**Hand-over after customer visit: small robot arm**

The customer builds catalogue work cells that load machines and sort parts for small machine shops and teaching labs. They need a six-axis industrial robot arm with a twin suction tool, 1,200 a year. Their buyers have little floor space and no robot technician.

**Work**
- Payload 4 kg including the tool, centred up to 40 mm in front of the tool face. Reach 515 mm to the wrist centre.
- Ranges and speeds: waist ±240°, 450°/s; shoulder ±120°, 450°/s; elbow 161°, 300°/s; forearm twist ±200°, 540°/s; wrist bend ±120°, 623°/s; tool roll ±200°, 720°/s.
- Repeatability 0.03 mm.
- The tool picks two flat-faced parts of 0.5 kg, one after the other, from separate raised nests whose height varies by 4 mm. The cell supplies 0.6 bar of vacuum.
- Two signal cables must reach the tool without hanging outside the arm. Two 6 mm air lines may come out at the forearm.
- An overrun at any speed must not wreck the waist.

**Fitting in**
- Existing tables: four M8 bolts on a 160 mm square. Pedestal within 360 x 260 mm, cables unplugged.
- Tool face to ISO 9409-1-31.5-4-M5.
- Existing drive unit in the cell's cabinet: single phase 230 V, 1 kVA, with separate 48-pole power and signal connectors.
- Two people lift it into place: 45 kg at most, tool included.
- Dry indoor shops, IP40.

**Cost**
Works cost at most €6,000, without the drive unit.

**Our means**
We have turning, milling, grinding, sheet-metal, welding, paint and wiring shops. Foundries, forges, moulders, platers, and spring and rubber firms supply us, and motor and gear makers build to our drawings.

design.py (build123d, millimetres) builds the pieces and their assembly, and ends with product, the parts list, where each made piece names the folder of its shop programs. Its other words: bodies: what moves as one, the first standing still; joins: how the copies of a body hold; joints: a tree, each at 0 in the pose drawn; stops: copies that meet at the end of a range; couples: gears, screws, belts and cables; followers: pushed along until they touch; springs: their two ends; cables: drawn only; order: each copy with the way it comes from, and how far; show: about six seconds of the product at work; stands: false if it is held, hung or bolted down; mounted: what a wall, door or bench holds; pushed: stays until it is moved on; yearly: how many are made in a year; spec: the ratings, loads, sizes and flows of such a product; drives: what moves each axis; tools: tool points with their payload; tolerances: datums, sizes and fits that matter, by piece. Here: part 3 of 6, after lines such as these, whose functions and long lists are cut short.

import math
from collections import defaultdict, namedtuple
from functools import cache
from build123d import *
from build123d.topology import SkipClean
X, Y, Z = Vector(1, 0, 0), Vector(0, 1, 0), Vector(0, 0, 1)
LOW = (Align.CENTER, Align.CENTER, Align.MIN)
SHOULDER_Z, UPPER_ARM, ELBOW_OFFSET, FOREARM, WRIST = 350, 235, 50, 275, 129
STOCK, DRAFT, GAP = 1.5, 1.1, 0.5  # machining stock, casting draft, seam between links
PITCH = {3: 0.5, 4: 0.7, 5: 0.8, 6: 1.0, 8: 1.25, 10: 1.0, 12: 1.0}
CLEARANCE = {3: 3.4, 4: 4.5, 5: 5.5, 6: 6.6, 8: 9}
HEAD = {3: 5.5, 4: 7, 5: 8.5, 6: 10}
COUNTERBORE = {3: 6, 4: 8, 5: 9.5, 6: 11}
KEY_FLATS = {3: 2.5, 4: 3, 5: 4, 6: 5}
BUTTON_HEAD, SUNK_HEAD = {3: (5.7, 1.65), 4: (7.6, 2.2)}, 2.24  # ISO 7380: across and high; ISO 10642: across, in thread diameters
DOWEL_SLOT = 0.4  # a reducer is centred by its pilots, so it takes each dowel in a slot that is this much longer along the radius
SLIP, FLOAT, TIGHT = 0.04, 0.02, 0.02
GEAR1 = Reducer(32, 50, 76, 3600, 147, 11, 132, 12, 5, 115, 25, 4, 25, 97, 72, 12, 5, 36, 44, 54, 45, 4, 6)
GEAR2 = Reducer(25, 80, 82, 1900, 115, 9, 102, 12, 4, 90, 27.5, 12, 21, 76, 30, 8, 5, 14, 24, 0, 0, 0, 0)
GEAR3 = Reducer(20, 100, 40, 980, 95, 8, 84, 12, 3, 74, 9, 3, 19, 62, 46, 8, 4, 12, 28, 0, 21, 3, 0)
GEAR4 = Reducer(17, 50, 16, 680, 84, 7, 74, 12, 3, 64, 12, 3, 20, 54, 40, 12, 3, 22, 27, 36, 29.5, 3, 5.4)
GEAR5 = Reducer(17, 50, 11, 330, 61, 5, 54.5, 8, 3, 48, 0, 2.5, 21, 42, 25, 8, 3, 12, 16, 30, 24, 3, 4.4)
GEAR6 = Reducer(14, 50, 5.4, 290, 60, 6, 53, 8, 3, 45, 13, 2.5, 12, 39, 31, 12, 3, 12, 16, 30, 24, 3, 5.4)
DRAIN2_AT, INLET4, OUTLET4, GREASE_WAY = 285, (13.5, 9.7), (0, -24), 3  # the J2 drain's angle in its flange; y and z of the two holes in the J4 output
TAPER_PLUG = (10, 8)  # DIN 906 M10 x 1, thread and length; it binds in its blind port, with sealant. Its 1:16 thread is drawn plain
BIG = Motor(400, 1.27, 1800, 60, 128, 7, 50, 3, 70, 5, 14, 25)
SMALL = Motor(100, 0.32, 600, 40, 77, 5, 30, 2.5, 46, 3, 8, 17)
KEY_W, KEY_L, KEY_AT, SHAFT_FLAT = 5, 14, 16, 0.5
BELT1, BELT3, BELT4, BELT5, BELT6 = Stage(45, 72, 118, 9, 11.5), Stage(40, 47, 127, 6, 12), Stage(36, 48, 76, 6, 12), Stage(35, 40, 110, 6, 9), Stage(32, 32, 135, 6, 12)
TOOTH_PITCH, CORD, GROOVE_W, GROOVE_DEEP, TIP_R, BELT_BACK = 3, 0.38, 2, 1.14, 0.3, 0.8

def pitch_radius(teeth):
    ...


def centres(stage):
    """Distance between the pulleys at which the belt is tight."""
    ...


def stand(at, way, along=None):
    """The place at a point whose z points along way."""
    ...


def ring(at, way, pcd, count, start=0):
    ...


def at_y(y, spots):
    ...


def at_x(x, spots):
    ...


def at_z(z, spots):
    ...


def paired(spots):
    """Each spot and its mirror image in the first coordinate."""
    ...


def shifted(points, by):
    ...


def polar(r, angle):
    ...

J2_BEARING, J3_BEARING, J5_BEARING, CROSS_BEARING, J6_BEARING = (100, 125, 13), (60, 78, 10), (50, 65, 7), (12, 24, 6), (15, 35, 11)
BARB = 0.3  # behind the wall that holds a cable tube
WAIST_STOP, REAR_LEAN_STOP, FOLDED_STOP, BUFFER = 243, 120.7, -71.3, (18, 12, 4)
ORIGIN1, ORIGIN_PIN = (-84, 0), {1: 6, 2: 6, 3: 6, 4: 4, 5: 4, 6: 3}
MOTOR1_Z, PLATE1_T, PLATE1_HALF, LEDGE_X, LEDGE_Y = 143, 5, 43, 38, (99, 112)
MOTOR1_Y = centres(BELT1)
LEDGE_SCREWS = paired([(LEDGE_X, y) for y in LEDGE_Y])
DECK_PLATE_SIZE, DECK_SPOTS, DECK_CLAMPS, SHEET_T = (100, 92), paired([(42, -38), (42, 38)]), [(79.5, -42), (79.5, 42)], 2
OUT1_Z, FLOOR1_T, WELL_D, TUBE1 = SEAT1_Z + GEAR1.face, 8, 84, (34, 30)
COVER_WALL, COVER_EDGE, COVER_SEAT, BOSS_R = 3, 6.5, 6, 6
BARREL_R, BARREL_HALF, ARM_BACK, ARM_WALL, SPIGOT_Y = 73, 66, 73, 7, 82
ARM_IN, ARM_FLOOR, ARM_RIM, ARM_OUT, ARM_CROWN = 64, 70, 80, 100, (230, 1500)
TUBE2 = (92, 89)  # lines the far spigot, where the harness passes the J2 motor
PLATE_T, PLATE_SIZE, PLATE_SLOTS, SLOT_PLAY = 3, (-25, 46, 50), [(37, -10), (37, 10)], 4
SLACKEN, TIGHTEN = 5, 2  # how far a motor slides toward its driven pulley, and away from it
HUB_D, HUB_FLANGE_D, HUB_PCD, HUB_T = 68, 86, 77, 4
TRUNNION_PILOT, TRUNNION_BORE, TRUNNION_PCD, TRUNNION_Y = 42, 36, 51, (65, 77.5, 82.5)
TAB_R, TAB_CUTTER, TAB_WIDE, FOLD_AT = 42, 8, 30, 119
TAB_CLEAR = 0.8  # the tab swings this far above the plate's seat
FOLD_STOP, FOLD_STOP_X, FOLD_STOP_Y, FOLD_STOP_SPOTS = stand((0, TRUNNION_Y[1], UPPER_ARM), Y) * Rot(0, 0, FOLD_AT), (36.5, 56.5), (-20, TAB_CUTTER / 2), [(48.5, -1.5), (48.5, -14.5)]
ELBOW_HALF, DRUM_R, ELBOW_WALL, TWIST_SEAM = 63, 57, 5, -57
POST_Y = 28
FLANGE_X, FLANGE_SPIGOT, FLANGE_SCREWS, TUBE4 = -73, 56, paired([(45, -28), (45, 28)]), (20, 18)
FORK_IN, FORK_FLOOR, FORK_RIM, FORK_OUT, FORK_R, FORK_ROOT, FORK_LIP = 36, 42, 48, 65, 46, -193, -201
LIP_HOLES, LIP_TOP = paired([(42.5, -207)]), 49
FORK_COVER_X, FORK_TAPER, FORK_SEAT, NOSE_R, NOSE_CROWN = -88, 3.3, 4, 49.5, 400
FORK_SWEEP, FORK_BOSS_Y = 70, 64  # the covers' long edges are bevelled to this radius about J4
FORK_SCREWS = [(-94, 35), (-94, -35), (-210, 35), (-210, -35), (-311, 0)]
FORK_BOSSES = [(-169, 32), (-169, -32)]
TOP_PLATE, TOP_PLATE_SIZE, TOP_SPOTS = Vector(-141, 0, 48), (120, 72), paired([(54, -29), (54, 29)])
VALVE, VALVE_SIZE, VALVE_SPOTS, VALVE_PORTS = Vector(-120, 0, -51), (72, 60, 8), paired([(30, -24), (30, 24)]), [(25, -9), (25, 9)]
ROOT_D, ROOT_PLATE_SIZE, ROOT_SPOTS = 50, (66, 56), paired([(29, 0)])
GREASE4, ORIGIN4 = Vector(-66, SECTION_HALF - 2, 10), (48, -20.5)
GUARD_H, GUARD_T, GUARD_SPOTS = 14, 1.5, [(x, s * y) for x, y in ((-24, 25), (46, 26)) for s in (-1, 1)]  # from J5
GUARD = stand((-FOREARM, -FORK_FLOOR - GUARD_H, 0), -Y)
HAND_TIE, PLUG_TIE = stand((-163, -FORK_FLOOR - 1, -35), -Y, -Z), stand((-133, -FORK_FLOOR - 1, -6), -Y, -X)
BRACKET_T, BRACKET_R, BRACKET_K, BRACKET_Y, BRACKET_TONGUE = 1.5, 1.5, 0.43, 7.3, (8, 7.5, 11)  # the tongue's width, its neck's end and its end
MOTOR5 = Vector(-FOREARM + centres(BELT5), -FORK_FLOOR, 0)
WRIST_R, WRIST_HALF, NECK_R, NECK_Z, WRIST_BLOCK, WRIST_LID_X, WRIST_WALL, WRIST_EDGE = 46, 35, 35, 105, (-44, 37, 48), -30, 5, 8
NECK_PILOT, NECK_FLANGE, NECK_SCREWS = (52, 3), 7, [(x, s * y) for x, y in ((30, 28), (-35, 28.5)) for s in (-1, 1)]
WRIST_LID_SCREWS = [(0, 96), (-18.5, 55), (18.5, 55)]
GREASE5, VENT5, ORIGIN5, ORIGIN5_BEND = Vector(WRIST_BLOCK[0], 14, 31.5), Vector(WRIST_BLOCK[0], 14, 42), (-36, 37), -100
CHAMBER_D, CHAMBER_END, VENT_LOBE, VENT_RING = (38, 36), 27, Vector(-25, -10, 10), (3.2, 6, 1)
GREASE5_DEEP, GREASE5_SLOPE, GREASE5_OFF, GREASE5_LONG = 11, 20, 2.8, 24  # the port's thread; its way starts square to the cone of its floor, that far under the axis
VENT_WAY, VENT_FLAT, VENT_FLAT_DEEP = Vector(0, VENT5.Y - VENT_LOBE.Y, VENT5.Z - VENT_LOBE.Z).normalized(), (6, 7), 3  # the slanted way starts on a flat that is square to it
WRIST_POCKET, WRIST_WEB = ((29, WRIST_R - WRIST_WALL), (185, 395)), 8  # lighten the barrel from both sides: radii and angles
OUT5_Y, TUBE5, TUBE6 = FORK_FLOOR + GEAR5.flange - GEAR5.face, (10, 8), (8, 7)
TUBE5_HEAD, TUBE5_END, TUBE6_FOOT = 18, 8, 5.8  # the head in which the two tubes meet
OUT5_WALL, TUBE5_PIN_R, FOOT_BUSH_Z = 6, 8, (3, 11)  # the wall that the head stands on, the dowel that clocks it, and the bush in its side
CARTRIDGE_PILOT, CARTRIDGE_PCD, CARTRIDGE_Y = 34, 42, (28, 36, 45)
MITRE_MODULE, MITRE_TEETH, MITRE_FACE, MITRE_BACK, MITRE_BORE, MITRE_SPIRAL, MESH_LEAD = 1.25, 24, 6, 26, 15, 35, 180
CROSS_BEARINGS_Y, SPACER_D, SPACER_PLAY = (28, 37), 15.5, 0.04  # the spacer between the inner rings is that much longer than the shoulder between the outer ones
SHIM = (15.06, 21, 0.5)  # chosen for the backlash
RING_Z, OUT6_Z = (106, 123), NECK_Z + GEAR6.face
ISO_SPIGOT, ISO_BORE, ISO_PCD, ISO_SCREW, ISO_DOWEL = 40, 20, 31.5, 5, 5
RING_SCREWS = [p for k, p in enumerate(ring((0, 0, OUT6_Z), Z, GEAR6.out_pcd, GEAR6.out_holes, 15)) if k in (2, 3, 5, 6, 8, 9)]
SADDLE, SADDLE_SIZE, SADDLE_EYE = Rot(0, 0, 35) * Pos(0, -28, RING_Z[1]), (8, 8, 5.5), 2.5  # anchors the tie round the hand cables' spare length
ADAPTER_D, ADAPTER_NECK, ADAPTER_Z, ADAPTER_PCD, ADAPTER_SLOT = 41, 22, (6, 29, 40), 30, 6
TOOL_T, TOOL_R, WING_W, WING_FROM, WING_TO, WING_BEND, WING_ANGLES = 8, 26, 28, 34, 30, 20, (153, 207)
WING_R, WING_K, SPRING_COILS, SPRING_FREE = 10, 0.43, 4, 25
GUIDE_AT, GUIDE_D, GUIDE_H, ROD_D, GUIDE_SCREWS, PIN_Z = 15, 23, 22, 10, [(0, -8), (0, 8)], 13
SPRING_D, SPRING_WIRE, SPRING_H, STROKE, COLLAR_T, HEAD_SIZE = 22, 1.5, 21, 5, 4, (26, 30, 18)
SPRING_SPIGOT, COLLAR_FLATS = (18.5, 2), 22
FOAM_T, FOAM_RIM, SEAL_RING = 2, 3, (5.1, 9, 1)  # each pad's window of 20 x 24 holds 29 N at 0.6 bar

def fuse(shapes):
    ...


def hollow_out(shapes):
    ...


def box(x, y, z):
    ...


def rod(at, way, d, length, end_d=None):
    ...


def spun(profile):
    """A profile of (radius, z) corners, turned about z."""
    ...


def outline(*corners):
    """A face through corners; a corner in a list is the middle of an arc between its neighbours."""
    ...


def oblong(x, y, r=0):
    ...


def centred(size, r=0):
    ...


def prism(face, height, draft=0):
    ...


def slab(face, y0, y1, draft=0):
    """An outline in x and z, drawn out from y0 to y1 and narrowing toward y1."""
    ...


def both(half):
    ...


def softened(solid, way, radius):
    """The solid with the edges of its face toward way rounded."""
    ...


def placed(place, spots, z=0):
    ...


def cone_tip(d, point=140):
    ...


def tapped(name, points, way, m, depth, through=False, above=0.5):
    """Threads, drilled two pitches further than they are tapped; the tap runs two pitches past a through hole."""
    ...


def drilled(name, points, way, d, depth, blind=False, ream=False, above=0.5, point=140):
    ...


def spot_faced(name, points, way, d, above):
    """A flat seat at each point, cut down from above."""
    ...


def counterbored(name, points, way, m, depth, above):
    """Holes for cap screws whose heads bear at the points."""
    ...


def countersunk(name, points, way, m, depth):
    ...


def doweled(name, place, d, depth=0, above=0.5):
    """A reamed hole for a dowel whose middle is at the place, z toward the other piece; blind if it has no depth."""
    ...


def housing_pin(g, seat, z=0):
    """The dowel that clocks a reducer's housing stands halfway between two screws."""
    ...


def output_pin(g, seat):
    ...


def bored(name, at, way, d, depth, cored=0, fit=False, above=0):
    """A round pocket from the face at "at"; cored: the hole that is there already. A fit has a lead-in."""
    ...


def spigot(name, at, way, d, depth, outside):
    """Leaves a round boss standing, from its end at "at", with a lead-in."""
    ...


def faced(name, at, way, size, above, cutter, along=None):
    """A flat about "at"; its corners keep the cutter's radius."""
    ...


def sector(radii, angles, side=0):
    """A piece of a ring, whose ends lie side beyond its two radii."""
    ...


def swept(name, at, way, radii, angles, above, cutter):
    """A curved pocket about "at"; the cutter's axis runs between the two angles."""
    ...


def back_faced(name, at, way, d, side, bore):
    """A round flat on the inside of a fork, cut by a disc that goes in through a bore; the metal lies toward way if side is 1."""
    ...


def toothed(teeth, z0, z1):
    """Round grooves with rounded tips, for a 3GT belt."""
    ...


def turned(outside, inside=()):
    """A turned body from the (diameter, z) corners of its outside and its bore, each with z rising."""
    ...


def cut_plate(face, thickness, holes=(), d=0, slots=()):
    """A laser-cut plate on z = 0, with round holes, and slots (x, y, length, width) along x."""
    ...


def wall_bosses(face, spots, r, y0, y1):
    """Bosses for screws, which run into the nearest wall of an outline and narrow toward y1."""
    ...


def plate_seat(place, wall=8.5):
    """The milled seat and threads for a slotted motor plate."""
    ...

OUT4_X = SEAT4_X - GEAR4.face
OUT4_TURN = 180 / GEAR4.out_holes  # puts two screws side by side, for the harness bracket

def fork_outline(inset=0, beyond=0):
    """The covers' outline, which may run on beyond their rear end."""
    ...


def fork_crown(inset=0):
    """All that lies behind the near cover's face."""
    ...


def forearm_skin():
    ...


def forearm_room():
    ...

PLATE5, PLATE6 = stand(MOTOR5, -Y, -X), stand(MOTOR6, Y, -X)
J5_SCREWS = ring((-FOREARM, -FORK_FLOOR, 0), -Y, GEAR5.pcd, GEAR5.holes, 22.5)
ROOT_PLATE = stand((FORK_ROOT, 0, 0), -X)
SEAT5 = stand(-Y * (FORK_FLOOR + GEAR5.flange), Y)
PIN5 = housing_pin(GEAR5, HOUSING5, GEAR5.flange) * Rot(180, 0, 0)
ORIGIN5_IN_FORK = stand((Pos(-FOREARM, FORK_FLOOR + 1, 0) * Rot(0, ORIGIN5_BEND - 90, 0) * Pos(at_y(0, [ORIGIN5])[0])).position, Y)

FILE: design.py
def make_forearm():
    with BuildPart() as arm:
        fuse(forearm_skin())
        hollow_out(forearm_room())
        for way in (-Y, Y):
            faced("cover rim", (FORK_COVER_X + GAP - 125, way.Y * FORK_RIM, 0), way, (250, 124), 16, 20)
            tapped("cover", at_y(way.Y * FORK_RIM, FORK_SCREWS), way, 4, 7.2)
        bored("reducer seat", (-FOREARM, -FORK_FLOOR - 1, 0), -Y, GEAR5.od + 1, 1, above=10)
        bored("reducer pilot", (-FOREARM, -FORK_FLOOR, 0), -Y, GEAR5.body + SLIP, FORK_FLOOR - FORK_IN + 2, fit=True)
        tapped("reducer", J5_SCREWS, -Y, GEAR5.screw, FORK_FLOOR - FORK_IN + 2, through=True)
        doweled("reducer's dowel", PIN5, GEAR5.screw, FORK_FLOOR - FORK_IN + 2)
        faced("room for the J5 encoder", MOTOR5 + Y * (SMALL.length + STOCK) + Z * 3, -Y, (43, 49), 5, 20)
        plate_seat(PLATE5)
        spot_faced("seats for the standoffs", placed(GUARD, GUARD_SPOTS, -GUARD_H), -Y, 8, 2)
        tapped("standoffs", placed(GUARD, GUARD_SPOTS, -GUARD_H), -Y, 3, FORK_FLOOR - FORK_IN + 2, through=True)
        tapped("hand cables' ties", [HAND_TIE.position, PLUG_TIE.position], -Y, 4, 7.5, through=True)
        bored("bearing seat", (-FOREARM, FORK_FLOOR + 1, 0), Y, J5_BEARING[1] + FLOAT, FORK_FLOOR - FORK_IN + 3, fit=True, above=10)
        for side in (1, -1):
            back_faced("inner face of the fork", (-FOREARM, side * FORK_IN, 0), Y, 2 * WRIST_R + 4, side, J5_BEARING[1])
        drilled("J5 origin hole", [ORIGIN5_IN_FORK.position], Y, ORIGIN_PIN[5], FORK_FLOOR - FORK_IN + 1, ream=True)
        plate_seat(PLATE6)
        faced("flange face", (FLANGE_X, 0, 0), X, (170, 146), 3, 50)
        bored("pilot", (FLANGE_X, 0, 0), X, FLANGE_SPIGOT, 10.5, cored=FLANGE_SPIGOT - 4, fit=True)
        tapped("flange", at_x(FLANGE_X, FLANGE_SCREWS), X, 5, 9)
        drilled("dowel", [(FLANGE_X, 50, 0)], X, 5, 9, blind=True, ream=True)
        drilled("J4 origin hole", at_x(FLANGE_X, [ORIGIN4]), X, ORIGIN_PIN[4], FLANGE_X - FORK_COVER_X + 7, ream=True)  # its pin goes in under the far cover
        faced("top plate seat", TOP_PLATE - X * 5, Z, (TOP_PLATE_SIZE[0] + 12, TOP_PLATE_SIZE[1] + 16), 7, 16)
        tapped("top plate", shifted(at_z(0, TOP_SPOTS), TOP_PLATE), Z, 4, 7.5, through=True)
        lip = [Vector(x, y, LIP_TOP) for y, x in LIP_HOLES]
        spot_faced("clamp seats", lip, Z, 13, 2)
        tapped("clamp seats", lip, Z, 3, 4)
        faced("valve cover seat", VALVE, -Z, (VALVE_SIZE[0] + 3, VALVE_SIZE[1] + 16), 5, 8)
        tapped("valve cover", shifted(at_z(0, VALVE_SPOTS), VALVE), -Z, 3, 7.5, through=True)
        tapped("root plate", placed(ROOT_PLATE, ROOT_SPOTS), -X, 3, 5.5, through=True)
    return arm.part


def make_top_plate():
    with BuildPart() as plate:
        cut_plate(centred(TOP_PLATE_SIZE, 5), SHEET_T, TOP_SPOTS, CLEARANCE[4])
    return plate.part


def make_root_plate():
    with BuildPart() as plate:
        cut_plate(centred(ROOT_PLATE_SIZE, 4), SHEET_T, ROOT_SPOTS, CLEARANCE[3])
    return plate.part


@cache
def valve_cover_skin():
    return softened(Pos(0, 0, -STOCK) * prism(centred(VALVE_SIZE, 4), VALVE_SIZE[2] + STOCK, 3), Z, 1.5)


@cache
def valve_cover_room():
    return Pos(-10, 0, -STOCK - 1) * prism(centred((40, VALVE_SIZE[1] - 24), 5), VALVE_SIZE[2] + STOCK - 2.5, 5)


def make_valve_cover():
    with BuildPart() as cover:
        fuse(valve_cover_skin())
        hollow_out(valve_cover_room())
        faced("rim", (0, 0, 0), -Z, (108, 96), 3, 50)
        counterbored("fixing screws", at_z(VALVE_SIZE[2] - 3.5, VALVE_SPOTS), Z, 3, VALVE_SIZE[2] - 3, 4)
        tapped("air couplings", at_z(VALVE_SIZE[2], VALVE_PORTS), Z, 12, VALVE_SIZE[2] + 0.5, through=True)
    return cover.part


def forearm_cover_body(wall):
    rim = FORK_RIM - STOCK - bool(wall)
    body = slab(fork_outline(wall, 15), -rim, -FORK_OUT - 5, 2) & fork_crown(wall)
    body = body.fillet(COVER_EDGE - 1.5 - wall, [e for e in body.faces().sort_by(Axis.Y)[0].edges() if e.center().X < FORK_COVER_X - 10])
    return body & slab(oblong((-340, FORK_COVER_X - wall), (-60, 60)), -rim, -FORK_OUT - 5, 2) & rod((0, 0, 0), -X, 2 * (FORK_SWEEP - wall), 340)


@cache
def forearm_cover_skin():
    return forearm_cover_body(0) + [rod(p, Y, 9.5, 5, 10.5) for p in at_y(-FORK_BOSS_Y, FORK_BOSSES)]


@cache
def forearm_cover_room():
    return forearm_cover_body(COVER_WALL) - wall_bosses(fork_outline(COVER_WALL), FORK_SCREWS, BOSS_R + 0.3, -FORK_RIM - 30, -FORK_RIM + 4)


def make_forearm_cover():
    with BuildPart() as cover:
        fuse(forearm_cover_skin())
        hollow_out(forearm_cover_room())
        faced("rim", ((FORK_COVER_X - FOREARM - FORK_R) / 2, -FORK_RIM, 0), Y, (270, 126), 3, 50)
        counterbored("fixing screws", at_y(-FORK_RIM - FORK_SEAT, FORK_SCREWS), -Y, 4, FORK_SEAT + 1, 14)
        tapped("clamp bosses", at_y(-FORK_BOSS_Y, FORK_BOSSES), -Y, 4, 7, through=True)
    return cover.part


# ---------------------------------------------------------------- wrist
@cache
def wrist_skin():
    front, back, top = WRIST_BLOCK
    with BuildPart() as skin:
        fuse(both(rod((0, 0, 0), -Y, 2 * WRIST_R + 1.4, WRIST_HALF + STOCK, 2 * WRIST_R)))
        block = both(slab(oblong((front - 0.7, back + 0.7), (0, top + NECK_PILOT[1] + STOCK + 0.7), 3), 0, -WRIST_HALF - STOCK - 0.3, DRAFT))
        fuse(block & prism(oblong((front - 1, back + 20), (-WRIST_HALF - STOCK - 0.5, WRIST_HALF + STOCK + 0.5), WRIST_EDGE), NECK_Z))
        pocket = sector(*WRIST_POCKET)
        hollow_out([slab(pocket.fillet_2d(4, pocket.vertices()), s * (WRIST_HALF + 2), s * WRIST_WEB / 2, 1.5) for s in (-1, 1)])
    return skin.part


@cache
def wrist_room():
    with BuildPart() as room:
        floor = OUT5_WALL + STOCK - OUT5_Y
        hollow = rod(Y * floor, Y, CHAMBER_D[0], CHAMBER_END - floor)
        fuse(hollow.fillet(2, hollow.edges().filter_by(GeomType.CIRCLE)))
        fuse(rod((0, 0, 0), Z, CHAMBER_D[1], MITRE_BACK))
        fuse(slab(oblong((VENT_LOBE.X - 4, -8), (VENT_LOBE.Z - 6, VENT_LOBE.Z + 3), 4), VENT_LOBE.Y - 6, VENT_LOBE.Y + 4))
        fuse(rod((0, 0, 0), Y, CARTRIDGE_PILOT - 4, 60))
        fuse(rod((0, -OUT5_Y - 3, 0), -Y, GEAR5.body - 1, 35))
        fuse(rod((0, 0, 0), Z, J6_BEARING[1] - 4, 60))
        fuse(rod((0, 0, MITRE_BACK + J6_BEARING[2] + 2), Z, GEAR6.body - 4, 40))
    return room.part


TUBE5_SEAT = Y * (OUT5_WALL - OUT5_Y)
OUT5_SCREWS, TUBE5_PIN = ring(TUBE5_SEAT, Y, GEAR5.out_pcd, GEAR5.out_holes), stand(TUBE5_SEAT + Z * TUBE5_PIN_R, Y)
CARTRIDGE_SCREWS = ring((0, WRIST_HALF, 0), Y, CARTRIDGE_PCD, 6)
J6_SCREWS = ring((0, 0, NECK_Z), Z, GEAR6.pcd, GEAR6.holes, 22.5)
SEAT6 = stand(Z * NECK_Z, Z)
HOUSING6, OUT6 = SEAT6 * Rot(0, 0, 22.5), SEAT6 * Rot(0, 0, 15)
NECK_PIN = Pos(31.5, 12, WRIST_BLOCK[2])


def make_wrist_housing():
    front, back, top = WRIST_BLOCK
    with BuildPart() as wrist:
        fuse(wrist_skin())
        hollow_out(wrist_room())
        for way in (-Y, Y):
            faced("side", way * WRIST_HALF + Z * 5, way, (130, 140), 3, 50)
        drilled("origin hole", at_y(WRIST_HALF, [ORIGIN5]), Y, ORIGIN_PIN[5], 6, blind=True, ream=True)
        tapped("side plug", at_y(-WRIST_HALF, [ORIGIN5]), -Y, 6, 8)
        bored("room for the J5 reducer", -Y * WRIST_HALF, -Y, GEAR5.body + 2, WRIST_HALF - OUT5_Y - 1.5)
        bored("seat on the J5 output", -Y * (OUT5_Y + 1.5), -Y, GEAR5.out_d + SLIP, 1.5, fit=True)
        through = OUT5_WALL + 2 * STOCK
        drilled("cable tube", [-Y * OUT5_Y], -Y, TUBE5[0], through, ream=True)
        drilled("J5 output screws", shifted(OUT5_SCREWS, -Y * OUT5_WALL), -Y, CLEARANCE[3], through)
        drilled("cable tube's dowel", [TUBE5_PIN.position - Y * OUT5_WALL], -Y, 3, through, ream=True)
        doweled("dowel in the J5 output", output_pin(GEAR5, SEAT5), GEAR5.out_screw, through)
        bored("cartridge pilot", Y * WRIST_HALF, Y, CARTRIDGE_PILOT, 8.5, cored=CARTRIDGE_PILOT - 4, fit=True)
        bored("seat for the cable tube and the screws", TUBE5_SEAT + Y * STOCK, Y, CARTRIDGE_PILOT - 2, STOCK, above=1)
        tapped("cartridge", CARTRIDGE_SCREWS, Y, 3, 6.5)
        faced("top", Z * (top + NECK_PILOT[1]), Z, (125, 100), 4.5, 50)
        spigot("pilot for the neck", Z * (top + NECK_PILOT[1]), Z, NECK_PILOT[0] - SLIP, NECK_PILOT[1], 120)
        bored("bearing seat", Z * (MITRE_BACK + J6_BEARING[2] + 2), Z, J6_BEARING[1] + FLOAT, J6_BEARING[2] + 3, cored=J6_BEARING[1] - 4, fit=True)
        tapped("neck", at_z(top, NECK_SCREWS), Z, 4, 7.1)
        doweled("neck's dowel", NECK_PIN, 3)
        tapped("grease port", [GREASE5], -X, TAPER_PLUG[0], GREASE5_DEEP, above=1)
        pitch, (run, rise) = PITCH[TAPER_PLUG[0]], polar(1, GREASE5_SLOPE)
        floor = GREASE5_DEEP + 2 * pitch + cone_tip(TAPER_PLUG[0] - pitch - 2 * GREASE5_OFF)
        drilled("grease way", [GREASE5 + Vector(floor, 0, -GREASE5_OFF)], Vector(-run, 0, rise), GREASE_WAY, GREASE5_LONG)
        spot_faced("grease vent", [VENT5 + X * 2], -X, VENT_RING[1] + 0.5, 3)
        tapped("grease vent", [VENT5 + X * 2], -X, 3, 6.5)
        drilled("vent way", [VENT5], -X, 2.5, VENT_LOBE.X - front, blind=True)
        long = (top - VENT_LOBE.Z) / VENT_WAY.Z - VENT_FLAT_DEEP
        faced("flat for the vent way", VENT_LOBE + VENT_WAY * long, VENT_WAY, VENT_FLAT, 2 * VENT_FLAT_DEEP, 5)  # the neck closes it
        drilled("vent way", [VENT_LOBE + VENT_WAY * long], VENT_WAY, 4, long)
        tapped("clamp hole", [(front, 24, VENT5.Z + 1)], -X, 3, 3.5, above=1)
    return wrist.part


@cache
def wrist_neck_skin():
    _, back, top = WRIST_BLOCK
    with BuildPart() as skin:
        tube = rod(Z * (top - STOCK), Z, 2 * NECK_R + 1, NECK_Z - top + 2 * STOCK, 2 * NECK_R - 1.2)
        fuse(tube & Pos(0, 0, top - STOCK) * prism(oblong((WRIST_LID_X - STOCK - 1, 60), (-60, 60)), 70, 1))
        fuse(Pos(0, 0, top - STOCK) * prism(oblong((WRIST_LID_X - STOCK - 0.5, 0), (-34, 34), 3), NECK_Z - top + 2 * STOCK, 1))  # shoulders for the cover
        fuse(Pos(0, 0, top - STOCK) * prism(oblong((-10, back), (-WRIST_HALF, WRIST_HALF), 6), NECK_FLANGE + STOCK, 2))  # flange
        fuse([Pos(x + 5, y, top - STOCK) * prism(centred((20, 10), 4), NECK_FLANGE + STOCK, 2) for x, y in NECK_SCREWS if x < 0])  # ears
    return skin.part


@cache
def wrist_neck_room():
    low = WRIST_BLOCK[2] - STOCK - 1
    return Pos(0, 0, low) * spun([(0, 0), (24.5, 0), (23.5, NECK_Z - low - 12), (GEAR6.body / 2 - 1.5, NECK_Z - low - 9), (GEAR6.body / 2 - 2, NECK_Z - low + STOCK), (0, NECK_Z - low + STOCK)])


def make_wrist_neck():
    top = WRIST_BLOCK[2]
    with BuildPart() as neck:
        fuse(wrist_neck_skin())
        hollow_out(wrist_neck_room())
        faced("joint face", Z * top, -Z, (125, 100), 3, 50)
        bored("pilot", Z * top, -Z, NECK_PILOT[0], NECK_PILOT[1] + 0.5, cored=48, fit=True)
        drilled("fixing screws", at_z(top, NECK_SCREWS), -Z, CLEARANCE[4], NECK_FLANGE + 0.5)
        drilled("dowel", [NECK_PIN.position], -Z, 3 + SLIP / 2, 5, blind=True, ream=True)
        faced("J6 reducer seat", Z * NECK_Z, Z, (100, 100), 3, 50)
        bored("J6 reducer pilot", Z * NECK_Z, Z, GEAR6.body + SLIP, GEAR6.depth + 0.5, cored=GEAR6.body - 4, fit=True)
        tapped("J6 reducer", J6_SCREWS, Z, GEAR6.screw, 7)
        doweled("reducer's dowel", housing_pin(GEAR6, HOUSING6), GEAR6.screw)
        spot_faced("screw seats", at_z(top + NECK_FLANGE - 1, NECK_SCREWS), Z, COUNTERBORE[4], 2)
        faced("cover seat", (WRIST_LID_X, 0, top + NECK_FLANGE + 30.5), -X, (90, 60), 3, 10)
        faced("cover seat", (WRIST_LID_X, 0, top + 5), -X, (46, 24), 3, 10)
        faced("window to the J6 shaft's screws", (-15, 0, 75), -X, (30, 24), -15 - WRIST_LID_X, 12)
        tapped("cover", at_x(WRIST_LID_X, WRIST_LID_SCREWS), -X, 3, 6)
    return neck.part


def wrist_cover_outline(inset=0):
    return oblong((inset - 33, 33 - inset), (WRIST_BLOCK[2] + GAP + inset, NECK_Z - 1 - inset), 5 - inset / 2)


@cache
def wrist_cover_skin():
    return softened(stand((WRIST_LID_X + STOCK, 0, 0), -X, -Y) * prism(wrist_cover_outline(), WRIST_LID_X + STOCK - WRIST_BLOCK[0], 2), -X, 3.5)


@cache
def wrist_cover_room():
    room = stand((WRIST_LID_X + STOCK + 1, 0, 0), -X, -Y) * prism(wrist_cover_outline(3), WRIST_LID_X + STOCK - WRIST_BLOCK[0] - 2, 2)
    notches = [stand((WRIST_LID_X + STOCK + 1, s * 33, WRIST_BLOCK[2]), -X, Y) * prism(centred((22, 24), 1), 13, 4) for s in (-1, 1)]  # for the neck's ears
    bosses = [stand(p, X, way) * prism(oblong((-5, 12), (-5, 5), 4.9), 20, 2) for p, way in zip(at_x(WRIST_LID_X - 17, WRIST_LID_SCREWS), (Z, -Z, -Z))]
    return room - bosses + notches


def make_wrist_cover():
    with BuildPart() as cover:
        fuse(wrist_cover_skin())
        hollow_out(wrist_cover_room())
        faced("rim", (WRIST_LID_X, 0, (WRIST_BLOCK[2] + NECK_Z) / 2), X, (100, 90), 3, 50)
        counterbored("fixing screws", at_x(WRIST_LID_X - 5, WRIST_LID_SCREWS), -X, 3, 6, 11)
    return cover.part


def make_waist_motor_plate():
    with BuildPart() as plate:
        slots = [(y - MOTOR1_Y, x, SLOT_PLAY - 1, CLEARANCE[4] + 0.5) for x, y in LEDGE_SCREWS]
        half = [(-33, PLATE1_HALF), (-4, PLATE1_HALF), (2, PLATE1_HALF + 3), (33, PLATE1_HALF + 3)]  # wider at the slots, which stay outside the base's window
        face = outline(*half, *[(x, -y) for x, y in half[::-1]])
        cut_plate(face.fillet_2d(8, face.vertices()), PLATE1_T, slots=slots + [(0, 0, 0, BIG.pilot + 0.2)])
        tapped("motor", ring(Z * PLATE1_T, Z, BIG.pcd, 4, 45), Z, BIG.screw, PLATE1_T + 0.5, through=True)
    return plate.part


def small_motor_plate(face, slots, play):
    with BuildPart() as plate:
        cut_plate(face, PLATE_T, slots=[(x, y, play, CLEARANCE[4]) for x, y in slots] + [(0, 0, 0, SMALL.pilot + 0.2)])
        tapped("motor", ring(Z * PLATE_T, Z, SMALL.pcd, 4, 45), Z, SMALL.screw, PLATE_T + 0.5, through=True)
    return plate.part


def make_motor_plate():
    return small_motor_plate(oblong(PLATE_SIZE[:2], (-PLATE_SIZE[2] / 2, PLATE_SIZE[2] / 2), 10.5), [(x + (TIGHTEN - SLACKEN) / 2, y) for x, y in PLATE_SLOTS], SLACKEN + TIGHTEN)


def make_twist_motor_plate():
    return small_motor_plate(oblong((-21, 21), (-POST_Y - 5.5, POST_Y + 5.5), 10), [(0, -POST_Y), (0, POST_Y)], SLOT_PLAY)


def pulley_od(teeth):
    return 2 * (pitch_radius(teeth) - CORD)


def input_pulley(gear, stage, wide, recess, heads):
    """A pulley that is centred on a reducer's input end and screwed to it; the input end bears on z = 0."""
    od, web = pulley_od(stage.driven), wide - recess
    with BuildPart() as pulley:
        seat = [(gear.in_d + SLIP + 1, -recess), (gear.in_d + SLIP, 0.5 - recess), (gear.in_d + SLIP, 0), (gear.bore, 0)]
        turned([(od - 0.6, -recess), (od, 0.3 - recess), (od, web - 0.3), (od - 0.6, web)], seat + [(gear.bore, web - 1.5), (gear.bore + 3, web)])
        if heads < web:
            counterbored("fixing screws", ring(Z * heads, Z, gear.in_pcd, 6), Z, gear.in_screw, heads + 0.5, web - heads + 0.5)
        else:
            countersunk("fixing screws", ring(Z * web, Z, gear.in_pcd, 6), Z, gear.in_screw, web + 0.5)
        toothed(stage.driven, -recess, web)
    return pulley.part


PULLEY1, PULLEY4, PULLEY5 = (9.8, 3.4, 3.6), (7.6, 1.5, 3.1), (6.75, 3.75, 3)  # width, recess, and the seat of the screws' heads, or the top of countersunk ones


def make_waist_pulley():
    return input_pulley(GEAR1, BELT1, *PULLEY1)


def make_twist_pulley():
    return input_pulley(GEAR4, BELT4, *PULLEY4)


def make_bend_pulley():
    return input_pulley(GEAR5, BELT5, *PULLEY5)


IN3_Y = ELBOW_HALF - 0.5  # the J3 input ends just under the output's face
PULLEY3_H = ARM_FLOOR + BELT3.above + 4 - IN3_Y


def make_elbow_pulley():
    od, top, pilot = pulley_od(BELT3.driven), PULLEY3_H, GEAR3.bore - SLIP
    with BuildPart() as pulley:
        turned([(pilot - 1, -3), (pilot, -2.5), (pilot, 0), (GEAR3.shaft - 1.5, 0), (GEAR3.shaft, 0.75), (GEAR3.shaft, top - 8), (od - 0.6, top - 8), (od, top - 7.7), (od, top - 0.3), (od - 0.6, top)])
        counterbored("fixing screws", ring(Z * (top - 3.3), Z, GEAR3.in_pcd, 6), Z, 3, top - 2.8, 4)
        toothed(BELT3.driven, top - 8, top)
    return pulley.part


HUB_SCREW_SEAT = 7  # the heads lie flush, under the pulley


def make_elbow_hub():
    """Joins the J3 reducer's output to the near cheek; the output's face bears on z = 0."""
    seat, top, pilot = ARM_FLOOR - ELBOW_HALF, ARM_FLOOR - ELBOW_HALF + HUB_T, HUB_D - SLIP
    with BuildPart() as hub:
        turned([(pilot - 1, -1.5), (pilot, -1), (pilot, seat), (HUB_FLANGE_D, seat), (HUB_FLANGE_D, top - 0.5), (HUB_FLANGE_D - 1, top)],
               [(GEAR3.out_d + SLIP + 0.8, -1.5), (GEAR3.out_d + SLIP, -1.1), (GEAR3.out_d + SLIP, 0), (GEAR3.shaft + 3, 0), (GEAR3.shaft + 3, top)])
        counterbored("output screws", ring(Z * HUB_SCREW_SEAT, Z, GEAR3.out_pcd, GEAR3.out_holes), Z, 4, HUB_SCREW_SEAT + 0.5, top + 0.5 - HUB_SCREW_SEAT)
        drilled("cheek screws", ring(Z * top, Z, HUB_PCD, 8, 22.5), Z, CLEARANCE[4], HUB_T + 0.5)
        drilled("dowels", [output_pin(GEAR3, Pos(Z * (top - GEAR3.face))).position, (HUB_PCD / 2, 0, top)], Z, 4, top + 0.5, ream=True)
    return hub.part


def make_trunnion():
    """Hollow pivot on the elbow's far side, with the tab that stops J3 folded; its shoulder bears on z = 0."""
    pilot, seat, (collar, tab, top) = TRUNNION_PILOT - SLIP, J3_BEARING[0] + TIGHT, [y - ELBOW_HALF for y in (TRUNNION_Y[0] + J3_BEARING[2], TRUNNION_Y[1] + TAB_CLEAR, TRUNNION_Y[2])]
    face = FOLD_AT - FOLDED_STOP
    with BuildPart() as pivot:
        turned([(pilot - 1, -5), (pilot, -4.5), (pilot, 0), (seat - 1, 0), (seat, 0.5), (seat, collar), (seat + 5, collar), (seat + 5, tab), (2 * TAB_R, tab), (2 * TAB_R, top - 0.5), (2 * TAB_R - 1, top)],
               [(TRUNNION_BORE + 2, -5), (TRUNNION_BORE, -4), (TRUNNION_BORE, top - 3), (TRUNNION_BORE + 1.2, top - 1.2), (TRUNNION_BORE + 4, top)])
        counterbored("fixing screws", ring(Z * (top - 4.5), Z, TRUNNION_PCD, 6), Z, 4, top - 4, 5)
        drilled("dowel", [(*polar(TRUNNION_PCD / 2, 30), top)], Z, 4 + SLIP / 2, top + 0.5, ream=True)
        swept("all but the tab", Z * (tab - 0.3), Z, (seat / 2 + 2.6, TAB_R + TAB_CUTTER / 2 + 0.5), (face - 360 + TAB_WIDE, face), top - tab + 0.8, TAB_CUTTER)
    return pivot.part


def make_elbow_stop():
    with BuildPart() as stop:
        thick = TRUNNION_Y[2] - TRUNNION_Y[1]
        cut_plate(oblong(FOLD_STOP_X, FOLD_STOP_Y, 0.5), thick)
        drilled("fixing screws", at_z(thick, FOLD_STOP_SPOTS), Z, CLEARANCE[5], thick + 0.5)
    return stop.part


def make_bevel_cartridge():
    """Carries the J6 cross shaft, and is the wrist's far pivot; z is the distance from the wrist's middle."""
    (nose, ring_at, top), (bore, outside, wide) = CARTRIDGE_Y, CROSS_BEARING
    pilot, seat, collar, race = CARTRIDGE_PILOT - SLIP, J5_BEARING[0] + TIGHT, CARTRIDGE_Y[1] + J5_BEARING[2], CROSS_BEARING[1] + FLOAT
    with BuildPart() as cartridge:
        turned([(pilot - 1, nose), (pilot, nose + 0.5), (pilot, WRIST_HALF), (seat - 1, WRIST_HALF), (seat, WRIST_HALF + 0.5), (seat, collar), (seat + 4, collar), (seat + 4, top - 0.5), (seat + 3, top)],
               [(race + 1, nose), (race, nose + 0.5), (race, nose + wide), (outside - 3, nose + wide), (outside - 3, CROSS_BEARINGS_Y[1] - SPACER_PLAY), (race, CROSS_BEARINGS_Y[1] - SPACER_PLAY), (race, top - 0.5), (race + 1, top)])
        counterbored("fixing screws", ring(Z * (top - 3.2), Z, CARTRIDGE_PCD, 6), Z, 3, top - WRIST_HALF - 2.7, 4)
    return cartridge.part


MITRE_NOSE = MITRE_MODULE * MITRE_TEETH / 2 - MITRE_FACE * math.sqrt(0.5) + 1.5  # the gear's small end, from the apex
CLIP_Y, CLIP = CROSS_BEARINGS_Y[1] + CROSS_BEARING[2], (11.5, 1)  # the circlip: its groove and its thickness


def make_cross_shaft():
    gear, journal, end = MITRE_BORE - 0.02, CROSS_BEARING[0] + TIGHT / 2, FORK_FLOOR + SMALL.shaft_l
    seat, step, back = SMALL.shaft - 0.02, FORK_FLOOR + 3.3, MITRE_BACK + SHIM[2]
    with BuildPart() as shaft:
        turned([(gear - 1, MITRE_NOSE), (gear, MITRE_NOSE + 0.5), (gear, back), (gear + 2, back), (gear + 2, CROSS_BEARINGS_Y[0]),
                (journal, CROSS_BEARINGS_Y[0]), (journal, CLIP_Y), (CLIP[0], CLIP_Y), (CLIP[0], CLIP_Y + 1.1),
                (journal, CLIP_Y + 1.1), (journal, step - 0.3), (journal - 0.6, step), (seat, step), (seat, end - 0.5), (seat - 1, end)])
        faced("flat for the pulley's screw", (SMALL.shaft / 2 - SHAFT_FLAT, 0, step + 2.8), X, (14, 5), 2, 4)
        faced("flat for the gear's screw", (MITRE_BORE / 2 - SHAFT_FLAT, 0, MITRE_BACK - 4), X, (18, 6), 2, 4)
    return shaft.part


def make_bearing_spacer():
    """Lies between the cross shaft's two inner rings, so that the second is pressed home with no load on the balls."""
    bore, high = CROSS_BEARING[0] + 0.1, CROSS_BEARINGS_Y[1] - CROSS_BEARINGS_Y[0] - CROSS_BEARING[2]
    with BuildPart() as spacer:
        turned([(SPACER_D - 0.4, 0), (SPACER_D, 0.2), (SPACER_D, high - 0.2), (SPACER_D - 0.4, high)], [(bore + 0.4, 0), (bore, 0.2), (bore, high - 0.2), (bore + 0.4, high)])
    return spacer.part


IN6_Z = NECK_Z - GEAR6.depth - GEAR6.in_long


def make_roll_shaft():
    gear, journal, shoulder, flange = MITRE_BORE - 0.02, J6_BEARING[0] + TIGHT / 2, MITRE_BACK + J6_BEARING[2], GEAR6.in_d + 4
    with BuildPart() as shaft:
        turned([(gear - 1, MITRE_NOSE), (gear, MITRE_NOSE + 0.5), (gear, MITRE_BACK - 0.5), (journal, MITRE_BACK), (journal, shoulder), (18, shoulder), (18, IN6_Z - 4), (flange, IN6_Z - 4), (flange, IN6_Z + 1.5)],
               [(TUBE6[0] + 3.5, MITRE_NOSE), (TUBE6[0] + 2, MITRE_NOSE + 2), (TUBE6[0] + 2, IN6_Z), (GEAR6.in_d + SLIP, IN6_Z), (GEAR6.in_d + SLIP, IN6_Z + 1.1), (GEAR6.in_d + SLIP + 0.8, IN6_Z + 1.5)])
        drilled("fixing screws", ring(Z * IN6_Z, Z, GEAR6.in_pcd, 6), Z, CLEARANCE[3], 4.5)
        faced("flat for the gear's screw", (MITRE_BORE / 2 - SHAFT_FLAT, 0, MITRE_BACK - 4), X, (18, 6), 2, 4)
    return shaft.part


def cable_tube(size, length, wall):
    """Lines a spinning bore. Its collar bears on z = 0, and a barb catches behind the wall that it is pushed through."""
    (outside, bore), catch = size, -wall - 0.1
    with BuildPart() as tube:
        turned([(outside - 0.6, -length), (outside - 0.2, 0.5 - length), (outside - 0.2, catch - 3), (outside + 2 * BARB, catch - 0.5), (outside + 2 * BARB, catch), (outside, catch), (outside, 0),
                (outside + 4, 0), (outside + 4, 1.5)], [(bore + 0.6, -length), (bore, 0.5 - length), (bore, 0.5), (bore + 2, 1.5)])
    return tube.part


def make_waist_cable_tube():
    return cable_tube(TUBE1, OUT1_Z + FLOOR1_T - MOTOR1_Z - 4, FLOOR1_T)


def make_shoulder_cable_tube():
    return cable_tube(TUBE2, SPIGOT_Y - ARM_IN + ARM_WALL + 5, SPIGOT_Y - ARM_IN + ARM_WALL)


def make_twist_cable_tube():
    return cable_tube(TUBE4, 68, OUT4_X - FLANGE_X + 0.5)


BRACKET = stand((FLANGE_X - 2, 0, 0), -X)  # x runs toward the far side
BRACKET_SPOTS = [polar(GEAR4.out_pcd / 2, s * OUT4_TURN) for s in (-1, 1)]
BRACKET_BEND_X = BRACKET_Y + BRACKET_T + BRACKET_R


def bracket_foot():
    half = BRACKET_TONGUE[0] / 2
    with BuildSketch() as foot:
        add(oblong((BRACKET_BEND_X + 3, 24), (-9.5, 9.5), 2))
        add(oblong((BRACKET_BEND_X, 20), (-half, half)))
        with Locations(*BRACKET_SPOTS):
            Circle(CLEARANCE[3] / 2, mode=Mode.SUBTRACT)
    return foot.sketch


def bracket_tongue():
    """From where the bend ends; the head keeps the tie on."""
    half, neck, end = BRACKET_TONGUE[0] / 2, *(h - BRACKET_T - BRACKET_R for h in BRACKET_TONGUE[1:])
    return outline((0, -half), (neck, -half), (neck, -half - 1.5), (end, -half - 1.5), (end, half + 1.5), (neck, half + 1.5), (neck, half), (0, half))

def make_harness_bracket():
    """Lies under two of the J4 output's screws; the harness is tied to its tongue."""
    axis, half = Axis((BRACKET_BEND_X, 0, BRACKET_T + BRACKET_R), Y), BRACKET_TONGUE[0] / 2
    with BuildPart() as bracket:
        extrude(bracket_foot(), amount=BRACKET_T, dir=Z)
        fuse(Solid.revolve(Plane.YZ.offset(BRACKET_BEND_X) * oblong((-half, half), (0, BRACKET_T)), 90, axis))
        extrude(stand((BRACKET_Y, 0, BRACKET_T + BRACKET_R), X, Z) * bracket_tongue(), amount=BRACKET_T, dir=X)
    return bracket.part


def make_bend_cable_tube():
    """Pressed into the wrist's wall. Its closed head carries the roll tube's bush, so that the hand cables pass the greased mitre gears in a closed pipe."""
    (outside, bore), seat, axis = TUBE5, TUBE5[0] + BUSH_PRESS, OUT5_Y - OUT5_WALL
    length, mouth = FORK_FLOOR + GUARD_H + 1 - axis, Vector(0, -FOOT_BUSH_Z[0], axis)
    with BuildPart() as tube:
        turned([(outside - 0.4, -length), (outside - 0.2, 0.3 - length), (outside - 0.2, -OUT5_WALL - 1), (seat, -OUT5_WALL), (seat, 0),
                (TUBE5_HEAD, 0), (TUBE5_HEAD, axis + TUBE5_END - 0.5), (TUBE5_HEAD - 1, axis + TUBE5_END)])
        drilled("bore", [Z * -length], -Z, bore, length + axis + bore / 2, blind=True)
        faced("slot for the dowel", (0, 1.7 - TUBE5_PIN_R, 1), -Y, (3.1, 10), 3, 3)
        bored("seat for the bush", (0, -TUBE5_HEAD / 2, axis), -Y, BUSH_D, TUBE5_HEAD / 2 - FOOT_BUSH_Z[0], fit=True, above=0.5)
        drilled("cross hole", [mouth], -Y, TUBE6[1], FOOT_BUSH_Z[0])
    return tube.part


ISO_BORE_DEEP, BUSH_D, BUSH_H, BUSH_PRESS = 6, 12, 3.5, 0.08
ROLL_TUBE_Z = (TUBE6_FOOT, WRIST - ISO_BORE_DEEP - 2)


def make_roll_cable_tube():
    """Thin steel tube that turns with the flange and lines the whole roll shaft. An elastic bond holds it in the flange, so that its foot can follow the bush in the bend tube's head."""
    with BuildPart() as tube:
        with BuildSketch(Plane.XY.offset(ROLL_TUBE_Z[0])):
            Circle(TUBE6[0] / 2)
            Circle(TUBE6[1] / 2, mode=Mode.SUBTRACT)
        extrude(amount=ROLL_TUBE_Z[1] - ROLL_TUBE_Z[0])
    return tube.part


def make_flange_bush():
    """Pressed into the flange, it stops the roll tube and keeps the hand cables off its end."""
    d, bore = BUSH_D + BUSH_PRESS, TUBE6[1]
    with BuildPart() as bush:
        turned([(d - 0.6, 0), (d, 0.3), (d, BUSH_H - 0.3), (d - 0.6, BUSH_H)], [(bore, 0), (bore, BUSH_H - 1.5), (bore + 2, BUSH_H)])
    return bush.part


def make_roll_tube_bush():
    """Its funnel finds the roll tube's foot; below the seat, its shoulder covers the tube's end, and the hand cables turn round its bell mouth."""
    d, (low, top), seat, bore, shoulder = BUSH_D + BUSH_PRESS, FOOT_BUSH_Z, TUBE6[0] + 0.2, TUBE6[1], TUBE6_FOOT - 0.3
    bell = [(bore + 4 * (1 - math.cos(math.radians(a))), low + 2 * (1 - math.sin(math.radians(a)))) for a in (75, 50, 25, 0)]
    with BuildPart() as bush:
        turned([(d - 0.4, low), (d, low + 0.2), (d, top - 0.2), (d - 0.4, top)], [(bell[0][0], low), *bell[1:], (bore, shoulder), (seat, shoulder), (seat, top - 1.6), (seat + 1.9, top)])
    return bush.part


GUARD_KEYS = [(centres(BELT5) - x, y) for x, y in PLATE_SLOTS]  # for the key that tensions the belt


def make_cable_guard():
    """Covers the J5 belt and its driven pulley; the hand cables lie on it, and its eye steadies the bend tube."""
    half = [(-28.5, 30), (52, 30), (56, 27.5), (82, 27.5)]
    face = outline(*half, *[(x, -y) for x, y in half[::-1]])
    with BuildPart() as guard:
        cut_plate(face.fillet_2d(4, face.vertices()), GUARD_T, GUARD_SPOTS, CLEARANCE[3], [(0, 0, 0, TUBE5[0] + 0.6), *[(x, y, 0, 6) for x, y in GUARD_KEYS]])
    return guard.part


ISO_SCREWS = ring(Z * WRIST, Z, ISO_PCD, 4, 45)


def make_tool_flange():
    skirt, top, spigot_d, seat = *RING_Z, ISO_SPIGOT - 0.02, GEAR6.out_d + SLIP
    with BuildPart() as flange:
        turned([(2 * NECK_R - 1, skirt), (2 * NECK_R, skirt + 0.5), (2 * NECK_R, top - 0.5), (2 * NECK_R - 1, top), (spigot_d, top), (spigot_d, WRIST - 0.5), (spigot_d - 1, WRIST)],
               [(GEAR6.od + 3, skirt), (GEAR6.od + 3, OUT6_Z - 1.5), (seat + 0.8, OUT6_Z - 1.5), (seat, OUT6_Z - 1.1), (seat, OUT6_Z), (TUBE6[0] + 0.1, OUT6_Z), (TUBE6[0] + 0.1, ROLL_TUBE_Z[1]),
                (BUSH_D, ROLL_TUBE_Z[1]), (BUSH_D, WRIST - ISO_BORE_DEEP), (ISO_BORE, WRIST - ISO_BORE_DEEP), (ISO_BORE, WRIST - 0.5), (ISO_BORE + 1, WRIST)])
        tapped("tool screws", ISO_SCREWS, Z, ISO_SCREW, WRIST - OUT6_Z + 0.5, through=True)
        drilled("tool dowel", [(ISO_PCD / 2, 0, WRIST)], Z, ISO_DOWEL, 8, blind=True, ream=True)
        counterbored("output screws", shifted(RING_SCREWS, Z * 7.5), Z, 3, 8, 5)
        doweled("dowel in the J6 output", output_pin(GEAR6, OUT6), GEAR6.out_screw, above=0)
        tapped("tie saddle", [SADDLE.position], Z, 3, top - OUT6_Z + 2, through=True)
        drilled("origin hole", [(*polar(GEAR6.pcd / 2, 0), top)], Z, ORIGIN_PIN[6], top - OUT6_Z + 2, ream=True)  # over a hole in the reducer's flange
    return flange.part


# ---------------------------------------------------------------- the tool
ADAPTER_SCREWS, CABLE_EXIT = ring(Z * ADAPTER_Z[2], Z, ADAPTER_PCD, 4), Vector(0, -ADAPTER_NECK / 2, 17)


def make_tool_adapter():
    foot, neck, top = ADAPTER_Z
    with BuildPart() as adapter:
        turned([(ISO_BORE - 1, -4), (ISO_BORE - SLIP, -3.5), (ISO_BORE - SLIP, 0), (ADAPTER_D, 0), (ADAPTER_D, foot), (ADAPTER_NECK, foot), (ADAPTER_NECK, neck), (ADAPTER_D, neck), (ADAPTER_D, top - 0.5), (ADAPTER_D - 1, top)],
               [(14, -4), (14, top)])
        drilled("flange screws", ring(Z * top, Z, ISO_PCD, 4, 45), Z, CLEARANCE[5], top + 0.5)
        drilled("dowel", [(ISO_PCD / 2, 0, 0)], -Z, ISO_DOWEL + SLIP / 2, foot + 0.5, ream=True)
        tapped("plate", ADAPTER_SCREWS, Z, 4, top - neck + 0.5, through=True)
        drilled("way for the hand cable", [CABLE_EXIT], -Y, 12, 8)
        faced("slot for the hand cables", (0, -5, CABLE_EXIT.Z / 2 - 5), -Y, (ADAPTER_SLOT, CABLE_EXIT.Z + 10), ADAPTER_D / 2 - 4.5, ADAPTER_SLOT - 1)  # the adapter comes off sideways
    return adapter.part


WING_ARC = math.radians(WING_BEND) * (WING_R + WING_K * TOOL_T)  # the flat length of a wing's bend


def wing_place(angle):
    """The top face of a wing, from where its bend ends."""
    return Rot(0, 0, angle) * Pos(WING_FROM, 0, -WING_R) * Rot(0, WING_BEND, 0) * Pos(0, 0, WING_R + TOOL_T)


def tool_plate_flat(reach):
    with BuildSketch() as flat:
        RegularPolygon(TOOL_R - 2, 8, major_radius=False, rotation=22.5)
        for angle in WING_ANGLES:
            with Locations(Rot(0, 0, angle)):
                Rectangle(reach, WING_W, align=(Align.MIN, Align.CENTER))
    return flat.sketch.faces()[0].fuse(*flat.sketch.faces()[1:]).clean().face() if len(flat.sketch.faces()) > 1 else flat.sketch.face()


def make_tool_plate():
    with BuildPart() as plate:
        extrude(tool_plate_flat(WING_FROM), amount=TOOL_T, dir=Z)
        for angle in WING_ANGLES:
            section = Plane.YZ.offset(WING_FROM) * oblong((-WING_W / 2, WING_W / 2), (0, TOOL_T))
            fuse(Rot(0, 0, angle) * Solid.revolve(section, WING_BEND, Axis((WING_FROM, 0, -WING_R), Y)))
            fuse(wing_place(angle) * box((0, WING_TO), (-WING_W / 2, WING_W / 2), (-TOOL_T, 0)))
        drilled("adapter screws", at_z(TOOL_T, [(p.X, p.Y) for p in ADAPTER_SCREWS]), Z, CLEARANCE[4], TOOL_T + 0.5)
        for angle in WING_ANGLES:
            seat = wing_place(angle) * Pos(GUIDE_AT, 0)
            drilled("guide screws", placed(seat, GUIDE_SCREWS), Plane(seat).z_dir, CLEARANCE[3], TOOL_T + 0.5)
            drilled("way for the plunger", [seat.position], Plane(seat).z_dir, ROD_D + 0.2, TOOL_T + 0.5)
    return plate.part


def make_plunger_guide():
    with BuildPart() as guide:
        spigot_d, top = SPRING_SPIGOT[0], GUIDE_H + SPRING_SPIGOT[1]
        turned([(GUIDE_D - 1, 0), (GUIDE_D, 0.5), (GUIDE_D, GUIDE_H), (spigot_d, GUIDE_H), (spigot_d, top - 0.5), (spigot_d - 1, top)], [(ROD_D, 0), (ROD_D, top - 0.5), (ROD_D + 1, top)])
        tapped("fixing screws", at_z(0, GUIDE_SCREWS), -Z, 3, 9.5)
        tapped("stop screw", [(GUIDE_D / 2, 0, PIN_Z)], X, 3, 8, through=True)
    return guide.part


COLLAR_Z = GUIDE_H + SPRING_H


def make_plunger():
    """Its rod bears in the guide's whole length all through the stroke."""
    d, top, (spigot_d, spigot_h), corners = ROD_D - 0.05, COLLAR_Z + COLLAR_T, SPRING_SPIGOT, COLLAR_FLATS + 3
    with BuildPart() as plunger:
        turned([(d - 1, -1), (d, -0.5), (d, COLLAR_Z - spigot_h), (spigot_d, COLLAR_Z - spigot_h), (spigot_d, COLLAR_Z), (corners, COLLAR_Z), (corners, top - 0.5), (corners - 1, top)])
        faced("slot for the stop screw", (ROD_D / 2 - 2, 0, PIN_Z + STROKE / 2), X, (3.1, STROKE + 3.1), 2.5, 3)
        for k in range(6):
            faced("spanner flats", (*polar(COLLAR_FLATS / 2 + 3.5, 60 * k), COLLAR_Z - 0.5), Z, (7, 22), COLLAR_T + 1, 6, Vector(polar(1, 60 * k)))
        tapped("head", [Z * top], Z, 5, 10)
    return plunger.part


def make_plunger_spring():
    with BuildPart() as spring:
        Cylinder(SPRING_D / 2, SPRING_H, align=LOW)
        Cylinder(SPRING_D / 2 - SPRING_WIRE, SPRING_H, align=LOW, mode=Mode.SUBTRACT)
    return spring.part


HEAD_PORT = Vector(-HEAD_SIZE[0] / 2, -9, 7)
SUCTION_HOLE = Vector(-4, HEAD_PORT.Y, HEAD_SIZE[2])


def make_suction_head():
    with BuildPart() as head:
        Box(*HEAD_SIZE, align=LOW)
        counterbored("fixing screw", [Z * 8], Z, 5, 8.5, HEAD_SIZE[2] - 7.5)
        drilled("suction hole", [SUCTION_HOLE], Z, 2.5, 14.5, blind=True)
        tapped("hose fitting", [HEAD_PORT], -X, 5, 7.5)
    return head.part


def make_suction_pad():
    """A frame of closed-cell foam: it seals on the work, and the vacuum acts on its whole window."""
    with BuildPart() as pad:
        with BuildSketch():
            RectangleRounded(*HEAD_SIZE[:2], 2)
            RectangleRounded(*[size - 2 * FOAM_RIM for size in HEAD_SIZE[:2]], 2, mode=Mode.SUBTRACT)
        extrude(amount=FOAM_T)
    return pad.part


# ---------------------------------------------------------------- bought parts
def spun_part(profile):
    with BuildPart() as part:
        with BuildSketch(Plane.XZ):
            Polygon(*[(d / 2, z) for d, z in profile], align=None)
        revolve(axis=Axis.Z)
    return part.part


def holes(points, way, d, depth):
    hollow_out([rod(p, -way, d, depth) for p in points])


def dowel_slots(points, d, depth):
    """Short slots that point at the z axis, cut down from each point."""
    with BuildSketch(mode=Mode.PRIVATE) as slot:
        SlotCenterToCenter(DOWEL_SLOT, d)
    hollow_out([stand(p - Z * depth, Z, Vector(p.X, p.Y)) * prism(slot.sketch.face(), depth) for p in points])


@cache
def make_cap_screw(m, length):
    with BuildPart() as screw:
        add(spun([(0, -length), (m / 2 - 0.4, -length), (m / 2, 0.4 - length), (m / 2, 0), (HEAD[m] / 2, 0), (HEAD[m] / 2, 0.9 * m), (HEAD[m] / 2 - 0.1 * m, m), (0, m)]))
        with BuildSketch(Plane.XY.offset(m)):
            RegularPolygon(KEY_FLATS[m] / 2, 6, major_radius=False)
        extrude(amount=-0.55 * m, mode=Mode.SUBTRACT)
    return screw.part


@cache
def make_button_screw(m, length):
    across, high = BUTTON_HEAD[m]
    with BuildPart() as screw:
        with BuildSketch(Plane.XZ):
            add(outline((0, -length), (m / 2 - 0.35, -length), (m / 2, 0.35 - length), (m / 2, 0), (across / 2, 0), (across / 2, 0.15 * high), [0.37 * across, 0.68 * high], (0.2 * across, high), (0, high)))
        revolve(axis=Axis.Z)
        with BuildSketch(Plane.XY.offset(high)):
            RegularPolygon(m / 4 + 0.25, 6, major_radius=False)
        extrude(amount=-0.35 * m, mode=Mode.SUBTRACT)
    return screw.part


@cache
def make_sunk_screw(m, length):
    head = SUNK_HEAD * m / 2
    with BuildPart() as screw:
        add(spun([(0, -length), (m / 2 - 0.3, -length), (m / 2, 0.3 - length), (m / 2, m / 2 - head), (head, 0), (0, 0)]))
        with BuildSketch():
            RegularPolygon(m / 4 + 0.25, 6, major_radius=False)
        extrude(amount=-0.4 * m, mode=Mode.SUBTRACT)
    return screw.part


@cache
def make_set_screw(m, length):
    with BuildPart() as screw:
        add(spun([(0, -length), (m / 2 - 0.4, -length), (m / 2, 0.4 - length), (m / 2, 0), (0, 0)]))
        with BuildSketch():
            RegularPolygon(m / 4, 6, major_radius=False)
        extrude(amount=-length / 2, mode=Mode.SUBTRACT)
    return screw.part


@cache
def make_ring(bore, outside, high):
    return spun_part([(bore, 0), (outside, 0), (outside, high), (bore, high)])


@cache
def make_dowel(d, length):
    return spun_part([(0, 0), (0.8 * d, 0), (d, 0.1 * d), (d, length - 0.1 * d), (0.8 * d, length), (0, length)])


@cache
def make_bearing_ring(size, outer):
    """The outer ring comes with the seals, which lie a little below its faces, and the row of balls, which runs in the inner ring's groove."""
    bore, outside, wide = size
    split, lip = (bore + (outside - bore) * share for share in (0.34, 0.7))
    race = [(split - 1 + 0.2 * (outer - 0.5), 0.4 * wide + 0.05 * outer), (split + 0.4 * (outer - 0.5), 0.4 * wide + 0.05 * outer)]
    half = race + ([(split + 0.2, 0.3), (lip, 0.3), (lip, 0), (outside - 0.6, 0), (outside, 0.3)] if outer else [(split - 0.2, 0), (bore + 0.6, 0), (bore, 0.3)])
    return spun_part([*half, *[(d, wide - z) for d, z in half[::-1]]])


def make_circlip():
    inner, lug, gap = CLIP[0] / 2, 3.3, 3.3
    with BuildPart() as clip:
        with BuildSketch():
            with Locations((0, 0.35)):
                Circle(inner + 1.45)
            with Locations((0, -0.6 * inner)):
                Rectangle(3 * gap, inner + lug, align=(Align.CENTER, Align.MAX))
            Circle(inner + lug, mode=Mode.INTERSECT)
            Circle(inner, mode=Mode.SUBTRACT)
            Rectangle(gap, inner + 2 * lug, align=(Align.CENTER, Align.MAX), mode=Mode.SUBTRACT)
            with Locations(*paired([(gap, -6.5)])):
                Circle(0.85, mode=Mode.SUBTRACT)
        extrude(amount=CLIP[1])
    return clip.part


def gear_inside(g):
    """The flexspline's diameter, the output plate's underside and the floor of the housing."""
    return min(2.54 * g.size, g.out_d - 2), max(3, g.face - 12), g.back - g.depth


def output_thread(g):
    return 2 * g.out_screw + 2


def make_reducer_housing(g):
    """Circular spline and the bearing's outer ring; the flange stands on z = 0."""
    cup, plate, floor = gear_inside(g)
    top, back = g.face - 2, [(g.body - 1, -g.depth), (g.body, 0.5 - g.depth), (g.body, 0)] if g.depth else []
    with BuildPart() as housing:
        add(spun_part([(g.shaft + 0.6, -g.depth), *back, (g.od, 0), (g.od, g.flange), (g.body, g.flange), (g.body, top - 0.5), (g.body - 1, top), (g.out_d + 0.4, top), (g.out_d + 0.4, plate - 0.3),
                       (cup + 0.4, plate - 0.3), (cup + 0.4, floor), (g.shaft + 0.6, floor)]))
        holes(ring(Z * g.flange, Z, g.pcd, g.holes), Z, CLEARANCE[g.screw], g.flange)
        dowel_slots([housing_pin(g, Location(), g.flange).position], g.screw + SLIP / 2, g.flange)
        if g is GEAR6:
            holes([(*polar(g.pcd / 2, -180 / g.holes), g.flange)], Z, ORIGIN_PIN[6], g.flange)
        if g is GEAR2:
            drain = Vector(polar(g.pcd / 2, DRAIN2_AT))
            hollow_out([rod(drain, Z, GREASE_WAY, 5), rod(drain + Z * 3, -drain.normalized(), GREASE_WAY - 0.5, (g.pcd - cup) / 2 + 1)])
            holes([-Z * g.depth], -Z, BIG.pilot + SLIP, BIG.pilot_h + 0.2)
            holes(ring(-Z * g.depth, -Z, BIG.pcd, 4, 45), -Z, BIG.screw, 10.5)
            holes([Z * (floor - 1.9)], Z, g.shaft + 8.4, 5.2)  # for the input's own bearing
    return housing.part
